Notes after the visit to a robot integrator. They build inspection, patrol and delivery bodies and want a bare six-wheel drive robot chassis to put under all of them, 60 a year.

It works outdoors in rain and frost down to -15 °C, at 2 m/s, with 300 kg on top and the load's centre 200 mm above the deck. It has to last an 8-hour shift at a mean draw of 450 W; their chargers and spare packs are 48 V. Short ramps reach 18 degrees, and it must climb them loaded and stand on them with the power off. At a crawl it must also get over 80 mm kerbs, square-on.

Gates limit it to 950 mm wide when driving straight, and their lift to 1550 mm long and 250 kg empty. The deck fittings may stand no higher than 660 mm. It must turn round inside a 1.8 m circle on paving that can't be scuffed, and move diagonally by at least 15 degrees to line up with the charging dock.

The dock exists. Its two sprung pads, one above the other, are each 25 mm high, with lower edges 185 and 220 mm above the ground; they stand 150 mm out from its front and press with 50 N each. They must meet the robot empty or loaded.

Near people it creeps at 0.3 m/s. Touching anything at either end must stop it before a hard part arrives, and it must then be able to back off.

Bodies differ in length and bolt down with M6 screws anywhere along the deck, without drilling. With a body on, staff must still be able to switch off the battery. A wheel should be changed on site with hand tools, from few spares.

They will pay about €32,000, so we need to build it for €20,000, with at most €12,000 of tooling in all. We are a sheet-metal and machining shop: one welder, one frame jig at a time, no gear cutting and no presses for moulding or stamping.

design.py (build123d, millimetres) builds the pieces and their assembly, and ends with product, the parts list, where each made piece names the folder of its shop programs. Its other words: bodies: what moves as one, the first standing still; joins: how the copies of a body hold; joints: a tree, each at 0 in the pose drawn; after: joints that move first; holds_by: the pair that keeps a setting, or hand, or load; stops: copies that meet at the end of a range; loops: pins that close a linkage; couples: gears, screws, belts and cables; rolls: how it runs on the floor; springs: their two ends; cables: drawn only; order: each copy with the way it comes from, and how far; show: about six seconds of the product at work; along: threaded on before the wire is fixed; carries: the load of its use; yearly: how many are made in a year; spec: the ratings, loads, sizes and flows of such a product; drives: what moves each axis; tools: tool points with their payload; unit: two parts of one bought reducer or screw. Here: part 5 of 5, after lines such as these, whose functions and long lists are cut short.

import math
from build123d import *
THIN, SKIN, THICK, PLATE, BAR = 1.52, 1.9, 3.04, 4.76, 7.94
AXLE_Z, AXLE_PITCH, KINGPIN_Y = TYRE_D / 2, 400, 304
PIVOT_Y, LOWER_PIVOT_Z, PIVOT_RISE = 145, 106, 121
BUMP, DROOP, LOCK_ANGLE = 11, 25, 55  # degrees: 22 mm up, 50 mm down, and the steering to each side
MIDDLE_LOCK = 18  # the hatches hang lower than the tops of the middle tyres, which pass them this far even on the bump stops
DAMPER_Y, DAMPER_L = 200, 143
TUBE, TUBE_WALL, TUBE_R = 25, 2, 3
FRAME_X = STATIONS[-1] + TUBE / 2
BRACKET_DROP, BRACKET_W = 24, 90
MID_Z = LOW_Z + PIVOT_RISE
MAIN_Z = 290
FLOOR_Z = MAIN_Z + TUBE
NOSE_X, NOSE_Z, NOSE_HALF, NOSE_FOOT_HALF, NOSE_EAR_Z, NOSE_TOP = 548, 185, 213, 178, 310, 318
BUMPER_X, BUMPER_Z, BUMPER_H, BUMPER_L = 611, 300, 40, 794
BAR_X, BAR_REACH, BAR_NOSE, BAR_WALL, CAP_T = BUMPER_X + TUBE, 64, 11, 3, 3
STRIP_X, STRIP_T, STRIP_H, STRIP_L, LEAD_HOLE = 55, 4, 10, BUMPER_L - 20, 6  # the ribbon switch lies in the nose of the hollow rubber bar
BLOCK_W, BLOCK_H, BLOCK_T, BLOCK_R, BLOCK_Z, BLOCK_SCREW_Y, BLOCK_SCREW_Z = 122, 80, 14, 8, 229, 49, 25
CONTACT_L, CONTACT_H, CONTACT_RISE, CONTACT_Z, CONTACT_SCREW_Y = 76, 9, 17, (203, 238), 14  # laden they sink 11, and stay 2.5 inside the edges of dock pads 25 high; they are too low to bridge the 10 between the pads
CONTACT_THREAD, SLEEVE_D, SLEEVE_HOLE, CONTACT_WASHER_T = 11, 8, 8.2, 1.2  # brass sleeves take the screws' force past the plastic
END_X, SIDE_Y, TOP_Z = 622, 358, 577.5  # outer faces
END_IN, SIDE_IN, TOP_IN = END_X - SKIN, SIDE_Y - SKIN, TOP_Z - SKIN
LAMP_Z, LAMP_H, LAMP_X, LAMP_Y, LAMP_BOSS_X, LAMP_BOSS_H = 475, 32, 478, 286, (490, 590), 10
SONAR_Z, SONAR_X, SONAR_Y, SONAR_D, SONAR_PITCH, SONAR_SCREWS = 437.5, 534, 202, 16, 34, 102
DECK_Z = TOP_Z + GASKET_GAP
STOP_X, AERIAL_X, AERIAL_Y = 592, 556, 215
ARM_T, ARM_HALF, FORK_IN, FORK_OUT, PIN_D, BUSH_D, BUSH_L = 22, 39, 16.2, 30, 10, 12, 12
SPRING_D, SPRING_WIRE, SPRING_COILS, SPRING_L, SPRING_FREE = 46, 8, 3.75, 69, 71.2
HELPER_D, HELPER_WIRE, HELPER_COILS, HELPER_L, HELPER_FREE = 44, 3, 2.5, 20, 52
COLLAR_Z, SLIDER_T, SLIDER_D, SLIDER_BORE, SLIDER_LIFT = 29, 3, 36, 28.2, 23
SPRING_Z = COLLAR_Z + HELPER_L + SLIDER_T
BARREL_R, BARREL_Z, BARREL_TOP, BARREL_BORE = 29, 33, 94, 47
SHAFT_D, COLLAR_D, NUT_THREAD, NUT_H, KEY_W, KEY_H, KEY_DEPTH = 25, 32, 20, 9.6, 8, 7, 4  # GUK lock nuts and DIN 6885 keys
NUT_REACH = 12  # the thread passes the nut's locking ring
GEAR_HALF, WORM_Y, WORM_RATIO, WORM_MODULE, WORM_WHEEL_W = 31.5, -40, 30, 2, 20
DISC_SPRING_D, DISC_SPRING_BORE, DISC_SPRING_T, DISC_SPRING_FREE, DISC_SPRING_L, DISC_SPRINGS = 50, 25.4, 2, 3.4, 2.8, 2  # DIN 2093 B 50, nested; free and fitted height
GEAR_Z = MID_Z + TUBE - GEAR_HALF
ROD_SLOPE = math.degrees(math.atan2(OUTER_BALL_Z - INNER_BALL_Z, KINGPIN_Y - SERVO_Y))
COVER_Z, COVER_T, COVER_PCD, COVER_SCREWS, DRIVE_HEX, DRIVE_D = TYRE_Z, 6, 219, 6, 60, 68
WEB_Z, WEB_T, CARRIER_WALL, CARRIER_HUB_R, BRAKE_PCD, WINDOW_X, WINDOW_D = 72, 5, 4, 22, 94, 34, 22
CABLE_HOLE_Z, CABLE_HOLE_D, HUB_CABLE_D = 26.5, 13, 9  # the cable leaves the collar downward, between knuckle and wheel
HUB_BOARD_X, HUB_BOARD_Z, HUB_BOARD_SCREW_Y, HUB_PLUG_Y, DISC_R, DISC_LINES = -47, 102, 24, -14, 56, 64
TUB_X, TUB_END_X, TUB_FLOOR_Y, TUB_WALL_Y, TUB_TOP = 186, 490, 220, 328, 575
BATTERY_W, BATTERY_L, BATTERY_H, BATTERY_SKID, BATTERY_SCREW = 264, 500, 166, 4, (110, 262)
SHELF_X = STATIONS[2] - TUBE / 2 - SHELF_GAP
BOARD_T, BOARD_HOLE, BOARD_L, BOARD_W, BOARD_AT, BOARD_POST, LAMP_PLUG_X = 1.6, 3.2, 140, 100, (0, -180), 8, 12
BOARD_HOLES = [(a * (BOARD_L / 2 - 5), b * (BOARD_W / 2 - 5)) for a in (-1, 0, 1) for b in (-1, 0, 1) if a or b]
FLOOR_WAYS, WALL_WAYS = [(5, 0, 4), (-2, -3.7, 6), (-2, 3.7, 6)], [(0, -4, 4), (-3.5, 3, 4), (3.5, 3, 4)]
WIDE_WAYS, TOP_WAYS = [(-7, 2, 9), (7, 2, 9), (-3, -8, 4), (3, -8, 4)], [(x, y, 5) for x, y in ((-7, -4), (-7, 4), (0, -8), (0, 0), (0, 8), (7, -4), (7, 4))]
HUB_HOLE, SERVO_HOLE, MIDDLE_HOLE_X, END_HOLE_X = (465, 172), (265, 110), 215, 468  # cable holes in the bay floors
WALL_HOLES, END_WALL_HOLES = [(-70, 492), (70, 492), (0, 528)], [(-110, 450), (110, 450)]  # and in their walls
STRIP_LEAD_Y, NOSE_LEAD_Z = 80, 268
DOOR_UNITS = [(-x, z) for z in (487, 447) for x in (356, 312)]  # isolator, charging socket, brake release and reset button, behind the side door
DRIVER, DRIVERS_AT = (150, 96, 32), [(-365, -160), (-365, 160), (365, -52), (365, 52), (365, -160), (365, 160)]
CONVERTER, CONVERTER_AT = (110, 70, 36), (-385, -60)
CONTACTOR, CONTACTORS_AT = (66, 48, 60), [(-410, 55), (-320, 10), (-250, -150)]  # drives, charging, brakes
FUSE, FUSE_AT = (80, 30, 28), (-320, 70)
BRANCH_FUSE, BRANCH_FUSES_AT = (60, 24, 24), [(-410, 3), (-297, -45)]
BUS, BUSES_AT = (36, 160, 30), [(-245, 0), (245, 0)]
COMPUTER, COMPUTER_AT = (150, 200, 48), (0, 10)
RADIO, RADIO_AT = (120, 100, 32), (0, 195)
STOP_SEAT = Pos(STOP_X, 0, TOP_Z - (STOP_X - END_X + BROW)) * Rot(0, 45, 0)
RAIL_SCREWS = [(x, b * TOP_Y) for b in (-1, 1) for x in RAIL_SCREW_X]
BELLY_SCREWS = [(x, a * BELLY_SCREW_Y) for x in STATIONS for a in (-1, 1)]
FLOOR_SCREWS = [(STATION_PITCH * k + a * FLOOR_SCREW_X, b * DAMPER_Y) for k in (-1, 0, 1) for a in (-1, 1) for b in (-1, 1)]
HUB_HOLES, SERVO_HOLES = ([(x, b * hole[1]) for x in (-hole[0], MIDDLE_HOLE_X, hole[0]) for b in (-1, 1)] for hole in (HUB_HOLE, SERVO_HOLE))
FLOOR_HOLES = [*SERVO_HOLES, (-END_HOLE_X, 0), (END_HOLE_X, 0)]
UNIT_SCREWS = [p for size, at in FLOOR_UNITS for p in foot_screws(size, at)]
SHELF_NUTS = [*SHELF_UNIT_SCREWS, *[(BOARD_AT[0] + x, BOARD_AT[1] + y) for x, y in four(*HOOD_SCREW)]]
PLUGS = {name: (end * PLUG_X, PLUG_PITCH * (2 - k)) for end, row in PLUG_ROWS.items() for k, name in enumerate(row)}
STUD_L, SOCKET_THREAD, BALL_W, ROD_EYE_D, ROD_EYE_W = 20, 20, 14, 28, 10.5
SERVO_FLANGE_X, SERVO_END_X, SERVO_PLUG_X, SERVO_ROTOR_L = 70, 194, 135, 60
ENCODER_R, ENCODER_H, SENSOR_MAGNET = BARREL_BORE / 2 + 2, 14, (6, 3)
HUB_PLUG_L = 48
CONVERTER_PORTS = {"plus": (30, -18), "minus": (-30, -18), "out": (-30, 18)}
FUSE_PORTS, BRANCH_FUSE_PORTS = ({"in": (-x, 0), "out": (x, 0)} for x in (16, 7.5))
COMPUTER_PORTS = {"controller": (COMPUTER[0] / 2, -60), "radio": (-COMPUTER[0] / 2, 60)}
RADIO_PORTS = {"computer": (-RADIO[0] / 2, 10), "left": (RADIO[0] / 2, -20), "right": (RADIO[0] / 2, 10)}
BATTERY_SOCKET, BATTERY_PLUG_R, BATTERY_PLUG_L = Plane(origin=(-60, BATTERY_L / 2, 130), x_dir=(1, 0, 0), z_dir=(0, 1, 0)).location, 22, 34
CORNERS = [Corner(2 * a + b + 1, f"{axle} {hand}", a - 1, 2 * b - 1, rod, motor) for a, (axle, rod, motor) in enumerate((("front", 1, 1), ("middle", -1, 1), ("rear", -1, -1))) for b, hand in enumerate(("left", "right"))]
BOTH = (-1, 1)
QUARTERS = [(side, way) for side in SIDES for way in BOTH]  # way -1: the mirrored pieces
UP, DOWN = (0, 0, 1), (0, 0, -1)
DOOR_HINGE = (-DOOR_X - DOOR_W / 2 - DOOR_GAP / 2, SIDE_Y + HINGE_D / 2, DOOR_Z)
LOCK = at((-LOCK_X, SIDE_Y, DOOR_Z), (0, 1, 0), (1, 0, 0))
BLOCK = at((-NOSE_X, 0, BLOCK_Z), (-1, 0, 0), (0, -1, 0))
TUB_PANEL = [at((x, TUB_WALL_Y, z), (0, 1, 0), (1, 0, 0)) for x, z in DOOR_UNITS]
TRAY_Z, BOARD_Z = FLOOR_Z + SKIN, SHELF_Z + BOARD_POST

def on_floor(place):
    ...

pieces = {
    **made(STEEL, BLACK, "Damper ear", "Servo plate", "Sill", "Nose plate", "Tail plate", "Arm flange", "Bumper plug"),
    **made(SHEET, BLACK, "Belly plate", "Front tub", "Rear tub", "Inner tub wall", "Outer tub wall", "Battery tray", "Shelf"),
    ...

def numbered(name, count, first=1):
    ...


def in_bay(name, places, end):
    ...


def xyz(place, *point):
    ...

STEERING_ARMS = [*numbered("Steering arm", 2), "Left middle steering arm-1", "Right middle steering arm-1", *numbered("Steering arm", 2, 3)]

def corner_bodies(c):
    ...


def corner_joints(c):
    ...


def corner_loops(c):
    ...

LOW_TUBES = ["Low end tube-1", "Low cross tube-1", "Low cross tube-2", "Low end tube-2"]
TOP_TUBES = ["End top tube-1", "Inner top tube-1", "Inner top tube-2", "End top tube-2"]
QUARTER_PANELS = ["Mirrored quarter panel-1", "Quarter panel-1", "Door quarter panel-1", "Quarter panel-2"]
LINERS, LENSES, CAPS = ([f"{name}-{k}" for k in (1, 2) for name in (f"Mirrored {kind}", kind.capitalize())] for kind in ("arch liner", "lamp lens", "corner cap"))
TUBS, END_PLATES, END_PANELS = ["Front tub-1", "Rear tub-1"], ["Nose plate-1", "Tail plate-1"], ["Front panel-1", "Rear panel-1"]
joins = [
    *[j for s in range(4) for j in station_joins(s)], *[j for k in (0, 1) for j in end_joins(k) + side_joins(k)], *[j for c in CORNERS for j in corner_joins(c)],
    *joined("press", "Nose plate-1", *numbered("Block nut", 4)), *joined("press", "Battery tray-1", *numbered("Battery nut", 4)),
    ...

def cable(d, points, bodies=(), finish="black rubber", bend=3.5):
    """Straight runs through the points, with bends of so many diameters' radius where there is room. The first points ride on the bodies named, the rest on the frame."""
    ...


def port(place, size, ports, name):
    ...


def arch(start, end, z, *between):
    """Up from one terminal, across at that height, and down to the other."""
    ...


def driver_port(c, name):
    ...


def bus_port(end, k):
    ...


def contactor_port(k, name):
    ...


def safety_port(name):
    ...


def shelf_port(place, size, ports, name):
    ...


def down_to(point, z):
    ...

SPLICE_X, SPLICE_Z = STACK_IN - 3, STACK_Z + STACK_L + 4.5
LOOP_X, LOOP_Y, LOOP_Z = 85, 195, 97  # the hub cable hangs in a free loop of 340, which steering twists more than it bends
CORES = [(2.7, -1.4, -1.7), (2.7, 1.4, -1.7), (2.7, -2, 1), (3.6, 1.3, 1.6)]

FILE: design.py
def hub_cables(c, rise):
    knuckle, hole = f"{c.name} knuckle", HUB_HOLES[c.number - 1]

    def inside(d, *points, finish="black rubber"):
        return cable(d, [xyz(c.hub, *p) for p in points], [knuckle] * len(points), finish, 3.1)

    loop = [*[xyz(c.hub, 0, y, CABLE_HOLE_Z) for y in (11, COLLAR_D / 2 + 3)], xyz(c.frame, 0, KINGPIN_Y + CABLE_HOLE_Z, LOOP_Z),
            xyz(c.frame, -c.rod * LOOP_X, LOOP_Y, LOOP_Z), (*hole, MID_Z - TUBE), (*hole, FLOOR_Z - HUB_PLUG_L)]
    return [
        *[inside(d, (SPLICE_X, a, SPLICE_Z + b), (44 - b / 2, a, SPLICE_Z + b), (26 - b / 2, a, 68 + b), (-b, a, 56 + b), (-b, a, CABLE_HOLE_Z + a), (-b, 11, CABLE_HOLE_Z + a)) for d, a, b in CORES],
        inside(2.5, (41, 5, WEB_Z), (41, 5, SPLICE_Z - 3), (SPLICE_X, 5, SPLICE_Z - 3), finish="red rubber"),
        inside(2.5, (HUB_BOARD_X, HUB_PLUG_Y, HUB_BOARD_Z), *[(x, y, SPLICE_Z - 3) for x, y in ((HUB_BOARD_X, HUB_PLUG_Y), (-10, -36), (40, -28), (52, -5), (SPLICE_X, -5))], finish="grey rubber"),
        cable(HUB_CABLE_D, loop, [knuckle] * 3 + [f"{c.name} lower wishbone"], bend=7.5),
        cable(HUB_CABLE_D, arch((*hole, FLOOR_Z + 12), driver_port(c, "hub"), 392 + rise)),
    ]


def floor_way(hole, k, z):
    return (*xyz(on_floor(hole), *FLOOR_WAYS[k][:2], 0)[:2], z)


def corner_cables(c):
    end, hole, rise = c.axle or 1, SERVO_HOLES[c.number - 1], 0 if c.axle else 24  # the middle wheels' cables pass over the rear ones'
    plug, servo_way, over_rail = xyz(c.gearbox, SERVO_PLUG_X, WORM_Y + 42, 0), floor_way(hole, 1, GEAR_Z), MAIN_Z - 9
    turn = [] if c.axle else [(plug[0], servo_way[1], GEAR_Z)]
    encoder = [xyz(c.kingpin * Rot(0, 0, c.motor * 30), 0, -r, BARREL_TOP + 9) for r in (ENCODER_R, 60)]
    slack = [xyz(c.frame, c.motor * x, y, z) for x, y, z in ((58, 212, MID_Z - 5), (70, PIVOT_Y + TUBE, over_rail), (80, SERVO_HOLE[1] + 10, over_rail))]
    return [
        *hub_cables(c, rise),
        cable(6, [plug, *turn, *arch(servo_way, driver_port(c, "servo"), 380 + rise / 2)]),
        cable(4, [*encoder, *slack, *arch(floor_way(hole, 0, over_rail), driver_port(c, "encoder"), 398 + rise / 4)], [f"{c.name} upright"] * 2 + [f"{c.name} upper wishbone"], "grey rubber"),
        cable(7, arch(bus_port(end, round(3.5 + end * c.side * (3.5 if c.axle else 1.5))), driver_port(c, "supply"), 420 + rise / 2), finish="orange rubber"),
    ]


SHELF_LANE_X, BAY_LANE_X = 118, 212


def top_way(end, k):
    """From the shelf through the top grommet into a bay."""
    y, z = end * TOP_WAYS[k][0], WALL_HOLES[2][1] + TOP_WAYS[k][1]
    return [(end * (SHELF_LANE_X + 6 * (k - 3)), y, z), (end * BAY_LANE_X, y, z)]


def wide_way(end, side, k):
    """From over the battery through a wide grommet into a bay; the ways count outward."""
    y, z = side * (WALL_HOLES[1][0] + WIDE_WAYS[k][0]), WALL_HOLES[1][1] + WIDE_WAYS[k][1]
    return [(end * (TUB_X - 20), y, z), (end * (TUB_X + 22), y, z)]


def between_bays(side, k):
    """From the rear bay over the battery to the front one."""
    rear, front = wide_way(1, side, k), wide_way(-1, side, k)
    return [*reversed(rear), *[(a * BATTERY_W / 2, rear[0][1], WALL_HOLES[1][1] + 2) for a in (1, -1) if k > 1], *front]


def from_controller(d, plug, end, k, *points, finish="grey rubber"):
    start, way = xyz(Pos(*BOARD_AT), *PLUGS[plug], BOARD_Z + BOARD_T), top_way(end, k)
    high = way[0][2] + 36
    return cable(d, [start, (*start[:2], high), (way[0][0], start[1], high), *way, *points], finish=finish)


def through_end_wall(end, side, k):
    y, z = side * END_WALL_HOLES[-1][0] + WALL_WAYS[k][0], END_WALL_HOLES[-1][1] + WALL_WAYS[k][1]
    return [(end * (TUB_END_X - 30), y, z), (end * (TUB_END_X + 40), y, z)]


def behind_door(k, x, depth, to):
    """From the back of a unit behind the side door."""
    start = xyz(TUB_PANEL[k], x, 0, -depth)
    return [start, (start[0], 230, start[2]), *down_to(to, start[2])]


def light_cables(end, side):
    """The lamp board passes supply and bus on to the two sonars of its corner."""
    board, back = SIDE_IN - 1 - LAMP_BOSS_H - BOARD_T, 16
    middle, name = sum(LAMP_BOSS_X) / 2, CORNERS[2 * end + 2 + (side > 0)].name
    plugs = [(end * (middle + dx), side * board, LAMP_Z) for dx in (-LAMP_PLUG_X, LAMP_PLUG_X)]
    side_sonar = [(end * (SONAR_X + dx), side * (SIDE_IN - back), SONAR_Z) for dx in (0, 25)]
    end_sonar = (end * (END_IN - back), side * SONAR_Y, SONAR_Z)
    return [
        from_controller(4, f"{name} lamp", end, 3 + 2 * end * side, *through_end_wall(end, side, 0), (plugs[0][0], side * (board - 60), LAMP_Z), plugs[0]),
        cable(4, [plugs[1], *[(p[0], side * (board - 30), p[2]) for p in (plugs[1], side_sonar[0])], side_sonar[0]], finish="grey rubber"),
        cable(4, [side_sonar[1], (side_sonar[1][0], *end_sonar[1:]), end_sonar], finish="grey rubber"),
    ]


def aerial_cable(side):
    way, foot = top_way(1, 6 if side > 0 else 4), (AERIAL_X, side * AERIAL_Y, TOP_Z - 16)
    start = shelf_port(RADIO_AT, RADIO, RADIO_PORTS, "right" if side > 0 else "left")
    return cable(4, [start, (way[0][0], *start[1:]), *way, *through_end_wall(1, side, 2), *down_to(foot, 500)])


def from_battery(side, k, dz, to):
    """From the plug round the pack's corner and along its flank, with slack to draw the plug out of the hatch."""
    start, way = xyz(Pos(0, 0, TRAY_Z) * BATTERY_SOCKET, -math.sqrt(BATTERY_PLUG_R ** 2 - dz ** 2), -dz, 22), wide_way(-1, side, k)
    flank = -BATTERY_W / 2 - 12
    return [start, (flank, *start[1:]), (flank, DAMPER_Y - TUBE, start[2] - 30), (flank, *way[0][1:]), way[1], *down_to(to, way[1][2])]


def power_cables():
    fuse = {name: port(FUSE_AT, FUSE, FUSE_PORTS, name) for name in FUSE_PORTS}
    converter = {name: port(CONVERTER_AT, CONVERTER, CONVERTER_PORTS, name) for name in CONVERTER_PORTS}
    small, charging = ({name: port(place, BRANCH_FUSE, BRANCH_FUSE_PORTS, name) for name in FUSE_PORTS} for place in BRANCH_FUSES_AT)
    docks = [xyz(BLOCK, CONTACT_SCREW_Y * a, z - BLOCK_Z, -CONTACT_WASHER_T - 5) for a, z in zip(BOTH, CONTACT_Z)]

    def dock(k, to):
        return [docks[k], (-FRAME_X + 10, *docks[k][1:]), *arch(floor_way((-END_HOLE_X, 0), k + 1, docks[k][2]), to, 404 + 8 * k)]

    def link(side, k, rear, front):
        way = between_bays(side, k)
        return [*reversed(down_to(bus_port(1, rear), way[0][2])), *way, *down_to(bus_port(-1, front), way[0][2])]

    return [
        cable(9, from_battery(1, 1, 5, fuse["in"]), finish="red rubber"),
        cable(9, from_battery(-1, 1, -5, bus_port(-1, 6))),
        cable(9, behind_door(0, 5.5, 40, fuse["out"]), finish="red rubber"),
        cable(9, behind_door(0, -5.5, 40, contactor_port(0, "in")), finish="red rubber"),
        cable(9, arch(contactor_port(0, "out"), bus_port(-1, 2), 444), finish="red rubber"),
        cable(9, link(1, 0, 6, 1), finish="red rubber"),
        cable(9, link(-1, 0, 1, 5)),
        cable(4, arch(contactor_port(0, "in"), small["in"], 425), finish="red rubber"),
        cable(4, arch(small["out"], converter["plus"], 384), finish="red rubber"),
        cable(4, arch(bus_port(-1, 4), converter["minus"], 384)),
        cable(4, arch(small["out"], contactor_port(2, "in"), 432), finish="red rubber"),
        cable(4, arch(contactor_port(2, "out"), bus_port(-1, "brakes"), 408), finish="brown rubber"),
        cable(4, link(-1, 2, "brakes", "brakes"), finish="brown rubber"),
        cable(4, behind_door(2, -5, 40, contactor_port(2, "in")), finish="red rubber"),
        cable(4, behind_door(2, 0, 40, contactor_port(2, "out")), finish="brown rubber"),
        cable(6, dock(0, bus_port(-1, 3))),
        cable(6, dock(1, contactor_port(1, "in")), finish="red rubber"),
        cable(6, arch(contactor_port(1, "out"), charging["in"], 412), finish="red rubber"),
        cable(6, arch(charging["out"], fuse["out"], 420), finish="red rubber"),
        cable(6, behind_door(1, -3.5, 24, contactor_port(1, "out")), finish="red rubber"),
        cable(6, behind_door(1, 3.5, 24, bus_port(-1, 3))),
        from_controller(5, "supply", -1, 6, *down_to(converter["out"], 510), finish="orange rubber"),
        from_controller(4, "dock", -1, 2, *down_to(contactor_port(1, "coil"), 505)),
    ]


def signal_cables():
    computer = {name: shelf_port(COMPUTER_AT, COMPUTER, COMPUTER_PORTS, name) for name in COMPUTER_PORTS}
    radio, plug = shelf_port(RADIO_AT, RADIO, RADIO_PORTS, "computer"), xyz(Pos(*BOARD_AT), *PLUGS["computer"], BOARD_Z + BOARD_T)
    chain, lane = [(0, 1), (2, 4), (4, 5), (5, 3)], SHELF_X - 10
    return [
        *[from_controller(5, f"{name} drivers", end, 3, *down_to(driver_port(c, "bus in"), 520), finish="violet rubber") for name, end, c in (("front", -1, CORNERS[0]), ("rear", 1, CORNERS[2]))],
        *[cable(5, arch(driver_port(CORNERS[a], "bus out"), driver_port(CORNERS[b], "bus in"), 376 + (abs(a - b) == 1) * 68), finish="violet rubber") for a, b in chain],
        cable(4, from_battery(1, 3, 13, driver_port(CORNERS[1], "bus out")), finish="violet rubber"),
        cable(5, [plug, (*plug[:2], TUB_TOP - 14), (lane, plug[1], TUB_TOP - 14), (lane, *computer["controller"][1:]), computer["controller"]], finish="blue rubber"),
        cable(5, [computer["radio"], (-lane, *computer["radio"][1:]), (-lane, *radio[1:]), radio], finish="blue rubber"),
    ]


def safety_cables():
    def from_edge(end):
        y = end * STRIP_LEAD_Y
        return [(end * (BAR_X + STRIP_X), y, BUMPER_Z), (end * (BUMPER_X - 20), y, BUMPER_Z), (end * (NOSE_X + 20), y, NOSE_LEAD_Z), (end * 500, y, NOSE_LEAD_Z),
                *[floor_way((end * END_HOLE_X, 0), 0, z) for z in (NOSE_LEAD_Z, 456)]]

    low = WALL_HOLES[1][1] + WIDE_WAYS[2][1]
    runs = [
        [*from_edge(-1), *down_to(safety_port("front edge"), 456)],
        [*from_edge(1), *between_bays(-1, 3), *down_to(safety_port("rear edge"), low)],
        [xyz(STOP_SEAT, 0, 0, -45), xyz(STOP_SEAT, 0, 0, -75), *reversed(through_end_wall(1, 1, 1)), *between_bays(1, 2), *down_to(safety_port("stop"), low)],
        behind_door(3, 0, 40, safety_port("reset")),
        behind_door(2, 5, 40, safety_port("release")),
        arch(safety_port("drives"), contactor_port(0, "coil"), 436),
        arch(safety_port("brakes"), contactor_port(2, "coil"), 428),
    ]
    return [*[cable(4, run, finish="yellow rubber") for run in runs], from_controller(5, "safety", -1, 0, *down_to(safety_port("controller"), 515), finish="yellow rubber")]


# ---------------------------------------------------------------- order of assembly

def put(copies, way=None, travel=None, **more):
    step = {"put": [copies] if isinstance(copies, str) else list(copies)}
    return {**step, **({"from": [round(v, 4) for v in way], "travel": travel} if way else {}), **more}


def group(name, *steps):
    return {"group": name, "steps": list(steps)}

def frame_order():
    sides = [(b, (0, 2 * b - 1, 0)) for b in (0, 1)]
    ends = [(e, (2 * e - 1, 0, 0)) for e in (0, 1)]
    return [
        put("Low rail-1"), put(LOW_TUBES, UP, 40), put("Low rail-2", UP, 40), put(numbered("Post", 8), UP, 40),
        *[put(numbered("Mid rail", 6)[b::2], way, 40) for b, way in sides], put(numbered("Pivot bracket", 12), DOWN, 30), put(numbered("Servo plate", 3), UP, 40),
        put(numbered("Main cross tube", 4), UP, 40), put(numbered("Main rail", 6), UP, 40), put(numbered("Damper ear", 12), DOWN, 30), put(numbered("Upper post", 8), UP, 40),
        put(TOP_TUBES, UP, 40), put(numbered("Top rail", 2), UP, 40), *[put(numbered("Bumper arm", 2, 2 * e + 1), way, 40) for e, way in ends], put(numbered("Sill", 2), UP, 30),
        *[put(END_PLATES[e], way, 120) for e, way in ends], *[put(numbered("Arm flange", 2, 2 * e + 1), way, 70) for e, way in ends],
        put(numbered("Block nut", 4), (1, 0, 0), 8), put(numbered("Rivet nut", len(RAIL_SCREWS)), UP, 20),
        put(numbered("Belly nut", len(BELLY_SCREWS)), DOWN, 20), put(numbered("Floor nut", len(FLOOR_SCREWS)), UP, 20), *[put(numbered("Shelf nut", 2, 2 * e + 1), (-way[0], 0, 0), 20) for e, way in ends],
        put(numbered("End panel nut", 6), UP, 20), *[put(numbered("Side nut", 6, 6 * b + 1), way, 20) for b, way in sides],
        *[put(numbered("Frame plug", 8)[b::2], way, 20) for b, way in sides],
    ]


def corner_order(c):
    one, some = c.copy, c.copies
    out, back, head, tail = c.way(0, 1, 0), c.way(0, -1, 0), c.way(c.motor, 0, 0), c.way(-c.motor, 0, 0)
    along_rod = Vector(c.way(0, math.cos(math.radians(ROD_SLOPE)), math.sin(math.radians(ROD_SLOPE))))

    def name(part):
        return f"{c.name} {part}"

    def bushes(kind, first):
        return [put([one(kind, k + (a > 0), 4) for k in first], c.way(a, 0, 0), 20) for a in BOTH]

    def bolt(screw, nut, k, count, length):
        return [put(one(screw, k, count), head, length), put(one(nut, k, count), tail, 16)]

    def ball(k):
        return [one("Ball stud", k, 2), one("Ball socket", k, 2)]

    def taper(k):
        return [one("Kingpin bearing cup", k, 2), one("Kingpin bearing cone", k, 2)]

    return [
        group(name("crank set"), put(one("Crank")), put(one("Crank bush"), UP, 15), put(ball(0), DOWN, 25), put(one("Stud nut", 0, 2), UP, 14)),
        group(name("clutch"), put(one("Clutch shaft")), put(one("Clutch lining", 0, 2), DOWN, 40), put("@" + name("crank set"), DOWN, 50), put(one("Clutch lining", 1, 2), DOWN, 30),
              put(one("Pressure plate"), DOWN, 25), *[put(spring, DOWN, 20) for spring in some("Disc spring", DISC_SPRINGS)], put(one("Clutch nut"), DOWN, 15), put(one("Clutch key"), c.way(1, 0, 0), 20)),
        group(name("servo"), put([one(f"Servo {part}") for part in ("gearbox", "motor", "rotor", "output")]), put("@" + name("clutch"), DOWN, 80), put(one("Clutch circlip"), UP, 10)),
        put("@" + name("servo"), path=[[0, 0, -10], c.way(-c.motor * TUBE * (1 if c.axle else 2), 0, 0), [0, 0, -190]]), put(some("Servo screw", 4), UP, 20),
        group(name("upper wishbone set"), put(one("Upper wishbone")), *bushes("Wishbone bush", [2])),
        put("@" + name("upper wishbone set"), out, 120), *bolt("Inner pivot", "Inner pivot nut", 1, 2, BRACKET_W + 14),
        group(name("coil-over"), put([one("Damper body"), one("Damper rod"), one("Bump rubber")]), put(one("Spring"), DOWN, 140), put(one("Spring slider"), DOWN, 70),
              put(one("Helper spring"), DOWN, 70), put(one("Spring collar"), DOWN, 50)),
        put("@" + name("coil-over"), DOWN, 180), put(one("Upper damper bolt"), path=[c.way(70 * c.motor, 0, 0), c.way(0, 200, 0)]),
        put(one("Upper damper nut"), path=[c.way(-30 * c.motor, 0, 0), c.way(0, 200, 0)]),
        group(name("lower wishbone set"), put(one("Lower wishbone")), *bushes("Wishbone bush", [0])),
        put("@" + name("lower wishbone set"), DOWN, 50), *bolt("Inner pivot", "Inner pivot nut", 0, 2, BRACKET_W + 14), *bolt("Lower damper bolt", "Lower damper nut", 0, 1, 95),
        group(name("tie rod set"), put(one("Tie rod")), *[put(one("Jam nut", k, 2), along_rod * (2 * k - 1), 25) for k in (0, 1)], put(ball(1), along_rod, 25)),
        put("@" + name("tie rod set"), along_rod, 200),
        group(name("knuckle set"), put(one("Knuckle")), put(some("Steering arm dowel", 2), UP, 20), put(STEERING_ARMS[c.number - 1], UP, 80), put(some("Steering arm screw", 2), UP, 20)),
        group(name("upright set"), put(one("Upright")), *bushes("Upright bush", [0, 2]), *[put(one("Bore circlip", k, 2), UP, 50) for k in (0, 1)], put(taper(0), DOWN, 110), put(taper(1), UP, 40),
              put(one("Kingpin seal"), DOWN, 100), put("@" + name("knuckle set"), DOWN, 150), put(one("Kingpin nut"), UP, 20), put(one("Encoder magnet"), UP, 10), put(one("Servo encoder"), UP, 20)),
        put("@" + name("upright set"), path=[[0, 0, -STUD_L - 2], c.way(0, 120, 0)]),
        *[step for k in (0, 1) for step in bolt("Outer pivot", "Outer pivot nut", k, 2, 2 * FORK_OUT + 15)], put(one("Stud nut", 1, 2), DOWN, 14),
    ]


def wheel_order(c):
    one, some, out, back, key = c.copy, c.copies, c.way(0, 1, 0), c.way(0, -1, 0), c.way(1, 0, 0)
    cover, stator, rotor, wheel = (f"{c.name} {part}" for part in ("cover", "stator", "rotor", "hub wheel"))

    def bearing(k):
        return [one("Wheel bearing inner ring", k, 2), one("Wheel bearing outer ring", k, 2)]

    return [
        group(cover, put(one("Hub cover")), put(bearing(0), out, 25), put(one("Cover circlip"), out, 10), put(one("Axle seal"), back, 15)),
        group(stator, put(one("Stator carrier")), put(one("Stack key"), key, 10), put([one("Stator stack"), one("Stator windings")], out, 60), put([one("Brake body"), one("Brake disc")], back, 40), put(some("Brake screw", 3), out, 30),
              put(some("Hub board post", 2), out, 25), put(one("Hub board"), out, 10), put(some("Hub board screw", 2), out, 10)),
        group(rotor, put(one("Hub shell")), put(one("Tyre"), back, 80), put(bearing(1), back, 80),
              put(one("Code disc"), back, 80), put(one("Rotor ring"), back, 60), put(one("Magnet ring"), back, 60), put(one("Cover O-ring"), back, 15)),
        group(wheel, put(one("Axle")), put("@" + cover, out, 90), put(one("Spacer"), out, 60), put(one("Carrier key", 0, 2), UP, 15), put(one("Carrier key", 1, 2), DOWN, 15),
              put("@" + stator, out, 80), put(one("Axle circlip"), out, 25), put("@" + rotor, out, 90), put(some("Cover screw", COVER_SCREWS), back, 20),
              put(one("Knuckle key"), key, 15), put(one("Axle bush"), DOWN, 20), put(one("Axle plug"), back, 20)),
        put("@" + wheel, out, 120), put(one("Axle nut"), path=[c.way(0, -NUT_REACH - 1, 0), c.way(-c.rod * 60, 0, 0)]), put(one("Hub plug"), DOWN, 20),
    ]


def bumper_order(e):
    out, first, bumper, bar = (2 * e - 1, 0, 0), 2 * e + 1, f"bumper {e + 1}", f"bumper bar {e + 1}"
    back, sides = (-out[0], 0, 0), [(k, (0, out[0] * (2 * k - 1), 0)) for k in (0, 1)]
    return [
        group(bar, put(f"Bumper bar-{e + 1}"), put([f"Bar clamp-{e + 1}", f"Switch strip-{e + 1}"], sides[0][1], BUMPER_L), *[put(f"Bar cap-{first + k}", way, 20) for k, way in sides]),
        group(bumper, put(f"Bumper tube-{e + 1}"), put(numbered("Bumper plug", 2, first), back, 20), *[put(f"Tube plug-{first + k}", way, 20) for k, way in sides],
              put(f"Lead grommet-{first + 1}", back, 10), put("@" + bar, out, 30), put(numbered("Bar screw", 3, 3 * e + 1), back, 40)),
        put(f"Lead grommet-{first}", back, 10), put("@" + bumper, out, 60),
        *[step for k, way in sides for step in (put(f"Bumper bolt-{first + k}", way, 45), put(f"Bumper nut-{first + k}", (0, -way[1], 0), 20))],
    ]


def bay_order(e):
    end, n, bay = 2 * e - 1, e + 1, f"bay {e + 1}"
    out, back = (end, 0, 0), (-end, 0, 0)
    units = [*in_bay("Driver", DRIVERS_AT, end), *in_bay("Converter", [CONVERTER_AT], end), *in_bay("Contactor", CONTACTORS_AT, end), *in_bay("Fuse", [FUSE_AT], end), *in_bay("Bus terminal", BUSES_AT, end),
             *["Converter fuse-1", "Charging fuse-1", "Safety controller-1"] * (end < 0)]
    return [
        group(bay, put(TUBS[e]), put([f"Inner tub wall-{n}", f"Outer tub wall-{n}"], UP, 270), put(numbered("Duct nut", 2, 2 * e + 1), back, 10), put(in_bay("Floor grommet", FLOOR_HOLES, end), UP, 10),
              put(numbered("Wall grommet", 2, 2 * e + 1), out, 10), put([*numbered("Wide grommet", 2, 2 * e + 1), f"Top grommet-{n}"], back, 10),
              put(in_bay("Hub socket", HUB_HOLES, end), DOWN, 20), put(in_bay("Hub socket nut", HUB_HOLES, end), UP, 20),
              put(in_bay("Unit nut", UNIT_SCREWS, end), DOWN, 10), put(units, UP, 270), put(in_bay("Unit screw", UNIT_SCREWS, end), UP, 45),
              put(f"Wiring duct-{n}", out, 30), put(numbered("Duct screw", 2, 2 * e + 1), out, 35)),
        put("@" + bay, UP, 280), put(in_bay("Floor screw", FLOOR_SCREWS, end), UP, 20), put(f"Tub seal-{n}", UP, 20),
    ]


def side_order(b):
    side, n, shell = 2 * b - 1, b + 1, f"side shell {b + 1}"
    out, back, quarters = (0, side, 0), (0, -side, 0), (2 * b, 2 * b + 1)
    door = [put("Door strike-1", back, 20), group("door", put("Door-1"), put(["Hinge pin half-1", "Hinge eye half-1"], out, 20), put(["Lock barrel-1", "Lock plug-1"], out, 25), put("Lock nut-1", back, 25)),
            put("@door", out, 30), put("Lock cam-1", back, 25), put("Cam screw-1", back, 15)] * b
    return [
        group(shell, put(f"Centre panel-{n}"), put([QUARTER_PANELS[q] for q in quarters], out, 60), put([LINERS[q] for q in quarters], back, 60),
              *[put([f"Chin gusset-{q + 1}", f"Fin gusset-{q + 1}"], (side * QUARTERS[q][1], 0, -1), 30) for q in quarters], *door,
              put(numbered("Hatch nut", 6, 6 * b + 1), back, 10), *[put(LENSES[q], (-side * QUARTERS[q][1], -side, 0), 30) for q in quarters],
              put(numbered("Lamp board", 2, 2 * b + 1), back, 20), put(numbered("Lamp board screw", 4, 4 * b + 1), back, 15),
              put(numbered("Sonar", 2, 2 * b + 1), back, 20), put(numbered("Sonar screw", 4, 4 * b + 1), out, 15)),
        put("@" + shell, out, 120), put(numbered("Side screw", 6, 6 * b + 1), out, 15), put(numbered("Liner screw", 2, 2 * b + 1), out, 15),
        put(f"Hatch plate-{n}", out, 80), put(f"Hatch face-{n}", out, 80), put(numbered("Hatch screw", 6, 6 * b + 1), out, 15),
    ]


def end_panel_order(e):
    out, back, panel = (2 * e - 1, 0, 0), (1 - 2 * e, 0, 0), f"end panel {e + 1}"
    fittings = [put("Stop button-1", (1, 0, 1), 60), put("Stop button nut-1", (-1, 0, -1), 50), put(numbered("Aerial", 2), UP, 25), put(numbered("Aerial nut", 2), DOWN, 20)] * e
    return [
        group(panel, put(END_PANELS[e]), put(numbered("Chin tab", 2, 2 * e + 1), (back[0], 0, 1), 20), put(numbered("Sonar", 2, 2 * e + 5), back, 25), put(numbered("Sonar screw", 4, 4 * e + 9), out, 15), *fittings),
        put("@" + panel, out, 160), put(numbered("End panel screw", 3, 3 * e + 1), UP, 15), put(numbered("Tab screw", 2, 2 * e + 1), out, 15),
    ]


def shoulder_order(b):
    shoulder, side = f"shoulder {b + 1}", 2 * b - 1
    return [group(shoulder, put(f"Shoulder-{b + 1}"), *[put(CAPS[q], (side * QUARTERS[q][1], 0, 0), 50) for q in (2 * b, 2 * b + 1)],
                  put(numbered("Cap stud", 4, 4 * b + 1), UP, 20), put(numbered("Cap nut", 4, 4 * b + 1), DOWN, 15)), put("@" + shoulder, UP, 80)]


def rail_order(b):
    rail = f"rail {b + 1}"
    return [group(rail, put(f"Payload rail-{b + 1}"), *[put(f"Rail end-{2 * b + e + 1}", (2 * e - 1, 0, 0), 25) for e in (0, 1)]), put("@" + rail, UP, 30)]


FRONT, REAR, LEFT, RIGHT = (-1, 0, 0), (1, 0, 0), (0, -1, 0), (0, 1, 0)
order = [
    *frame_order(), *[step for c in CORNERS for step in corner_order(c)],
    put("Belly plate-1", DOWN, 60), put(numbered("Belly screw", len(BELLY_SCREWS)), DOWN, 15),
    group("charging block", put("Charging block-1"), put(numbered("Charging contact", 2), FRONT, 20),
          put(numbered("Contact sleeve", 4), REAR, 20), put(numbered("Contact washer", 4), REAR, 10), put(numbered("Contact screw", 4), REAR, 30)),
    put("@charging block", FRONT, 30), put(numbered("Block screw", 4), FRONT, 20), *bumper_order(0), *bumper_order(1), *bay_order(0), *bay_order(1),
    put(["Isolator-1", "Charging socket-1", "Brake release switch-1", "Reset button-1"], RIGHT, 50), put(numbered("Panel nut", len(DOOR_UNITS)), LEFT, 45),
    group("battery tray", put("Battery tray-1"), put(numbered("Battery nut", 4), DOWN, 10)), put("@battery tray", UP, 280), put(numbered("Floor screw", 4, 5), UP, 20),
    put("Battery-1", UP, 280), put(numbered("Battery screw", 4), UP, 20), put("Battery plug-1", RIGHT, 20),
    group("hood", put("Controller hood-1"), put("Hood seal-1", DOWN, 10), put(numbered("Cable bush", 2), UP, 10)),
    group("shelf", put("Shelf-1"), put(numbered("Standoff", len(BOARD_HOLES)), DOWN, 15), put(numbered("Shelf unit nut", len(SHELF_NUTS)), DOWN, 10),
          put(["Driving computer-1", "Radio-1"], UP, 80), put(numbered("Shelf unit screw", 4), UP, 60),
          put("Controller board-1", UP, 70), put(numbered("Controller screw", len(BOARD_HOLES)), UP, 15), put("@hood", UP, 70), put(numbered("Hood screw", 4), UP, 40)),
    put("@shelf", UP, 90), put(numbered("Shelf washer", 4), UP, 30), put(numbered("Shelf screw", 2), REAR, 20), put(numbered("Shelf screw", 2, 3), FRONT, 20),
    *side_order(0), *side_order(1),
    *[step for c in CORNERS for step in wheel_order(c)], *end_panel_order(0), *end_panel_order(1), *shoulder_order(0), *shoulder_order(1),
    put(numbered("Deck pad", 2), UP, 20), put("Deck gasket-1", UP, 20), put(numbered("Deck spacer", len(RAIL_SCREWS)), UP, 20),
    put("Deck-1", UP, 20), *rail_order(0), *rail_order(1), put(numbered("Rail screw", len(RAIL_SCREWS)), UP, 40),
]

SPIN = math.degrees(math.atan2(AXLE_PITCH, KINGPIN_Y))  # the end wheels' angle for turning on the spot


def all_corners(joint, value):
    return {f"{c.name} {joint}": value(c) for c in CORNERS}


product = {
    "name": "Six-wheel drive, six-wheel steer robot chassis",
    "yearly": 60,
    "pieces": pieces,
    "bodies": {"frame": ["Low rail-1"], **{name: copies for c in CORNERS for name, copies in corner_bodies(c).items()},
               "door": ["Door-1", "Hinge eye half-1", "Lock barrel-1", "Lock nut-1"], "lock": ["Lock plug-1", "Lock cam-1", "Cam screw-1"]},
    "joins": joins,
    "joints": [*[j for c in CORNERS for j in corner_joints(c)],
               {"name": "door", "type": "hinge", "on": "frame", "moves": "door", "at": list(DOOR_HINGE), "axis": [0, 0, 1], "range": [0, 180], "after": {"lock": 90}, "holds_by": "hand"},
               # the lock stops after a quarter turn, inside its barrel, and then keeps its key, by which the door is pulled open
               {"name": "lock", "type": "hinge", "on": "door", "moves": "lock", "at": xyz(LOCK), "axis": [0, 1, 0], "holds_by": ["Lock barrel-1", "Lock plug-1"]}],
    "loops": [loop for c in CORNERS for loop in corner_loops(c)],
    "stops": [*[{"joint": f"{c.name} suspension", "at": end, "between": [c.copy("Damper body"), c.copy("Damper rod")]} for c in CORNERS for end in (-DROOP, BUMP)],
              *[{"joint": f"{c.name} helper stroke", "at": end, "between": [c.copy("Spring slider"), c.copy(stop)]} for c in CORNERS for end, stop in ((0, "Spring collar"), (SLIDER_LIFT, "Damper body"))]],
    "couples": [{"follows": f"{c.name} worm", "drive": f"{c.name} steering", "ratio": WORM_RATIO, "between": [c.copy("Servo rotor"), c.copy("Servo output")], "unit": True} for c in CORNERS],
    "springs": [{"copy": c.copy(name), "from": [f"{c.name} {below}", xyz(c.damper, 0, 0, z)], "to": [f"{c.name} {above}", xyz(c.damper, 0, 0, z + length)]} for c in CORNERS
                for name, below, above, z, length in (("Spring", "slider", "damper rod", SPRING_Z, SPRING_L), ("Helper spring", "damper", "slider", COLLAR_Z, HELPER_L))],
    "rolls": {"along": [1, 0, 0], "wheels": [[f"{c.name} wheel", c.copy("Tyre")] for c in CORNERS]},
    # Wheel: 80 N m is 41 kPa in the air gap, and each brake holds 80; the driver cuts the current back when the winding's thermistor reads 130 C.
    #   On a slope the uphill axle unloads, and each axle gives at most 1008 N or 0.8 of its load. Empty, 30 degrees asks 1100 N of 1520.
    #   With 300 kg centred 200 above the deck, 22 degrees asks 1930 N of 2140; with it lying on the rails, 25 degrees asks 2170 of 2240. These are the laden limits.
    # Steering: 1.9 N m at 1000 rpm through the 30 to 1 worm; the driver limits the peak. The clutch nut is set, with the linings dry, so that the crank slips at 80 to 90 N m.
    #   A blow at the tyre, or a step that stops one wheel alone, slips the clutch, and the servo steers the wheel back by the kingpin's encoder.
    "drives": [*[{"joint": f"{c.name} wheel", "by": [c.copy("Stator stack"), c.copy("Magnet ring")], "rated": 32, "peak": 80, "speed": 720, "brake": True} for c in CORNERS],
               *[{"joint": f"{c.name} steering", "by": [c.copy("Servo motor"), c.copy("Servo rotor")], "rated": 30, "peak": 75, "speed": 180} for c in CORNERS]],
    "tools": [{"on": "Deck-1", "at": [0, 0, DECK_Z + PLATE], "payload_kg": 300}],
    "carries": [{"on": ["Payload rail-1", "Payload rail-2"], "newtons": 2940}],
    # 48 V, 150 A: battery plug, 125 A fuse, isolator behind the side door, drive contactor, and the two bus terminals (red and black, 25 mm2).
    #   Each driver has a fused 30 A branch (orange). It feeds one hub motor, 30 A peak a phase, with its brake, Hall sensors, encoder and thermistor (a 9 mm hybrid cable,
    #   3 x 2.5 mm2 and ten thin cores, plugged in under the bay's floor), and one steering servo, 15 A peak (6 mm cable), which it steers by the encoder on the kingpin (grey).
    # 48 V, 13 A for 0.2 s, brakes: isolator, 20 A fuse, brake contactor, the bus terminals' third pole, and a third core of each orange cable, which the driver only passes on.
    #   The rolling motors can't feed this rail. The key switch behind the side door bridges the contactor and stops the drives, so that the robot can be pushed;
    #   with a flat battery or a blown main fuse, a charger or spare pack on the charging socket feeds it.
    # 48 V, 25 A charging: the docking contacts through the charging contactor, and the socket behind the side door, by a 30 A fuse to the main fuse, and back from the minus bus.
    #   The controller closes that contactor only when it reads the dock's voltage the right way round, and the pack reports its state and temperature over CAN.
    # 24 V, 15 A: the converter, on the 20 A fuse, to the controller board. Its fused branches feed the computer and the radio (4 A, blue), the board itself with the
    #   safety controller and the contactors' coils (2 A), and each lamp board with its two sonars (0.5 A, grey). CAN and the enables (violet) run through all six drivers.
    # Stop circuit (yellow): both contacts of the stop button go to the safety controller. It takes away both directions' enables, so that the motors brake at 3 m/s2, and 0.8 s later
    #   drops safe torque off and the drive and brake contactors, whose mirror contacts it checks. It stays off until the reset button behind the side door is pressed.
    #   Each bumper has its own input, which watches the 8k2 end resistor. Pressed, cut or unplugged, it takes away only the enable toward that end: the robot stops and can back off.
    "cables": [*[run for c in CORNERS for run in corner_cables(c)], *power_cables(), *signal_cables(), *safety_cables(),
               *[run for end in BOTH for side in BOTH for run in light_cables(end, side)], *[aerial_cable(side) for side in BOTH]],
    "order": order,
    "show": [{"light": True, "seconds": 0.3},
             {"move": {"roll": -500}, "seconds": 1.3},
             {"move": all_corners("steering", lambda c: round(c.axle * -c.side * SPIN, 1)), "seconds": 0.9},
             {"move": all_corners("steering", lambda c: MIDDLE_LOCK), "seconds": 0.9},
             {"move": all_corners("steering", lambda c: 0), "seconds": 0.5},
             {"move": {"roll": 0}, "seconds": 1.3}],
    "spec": {"size": [1400, 850, 600], "grams": 225000, "volts": 48, "watts": 450, "run_hours": 8},
}
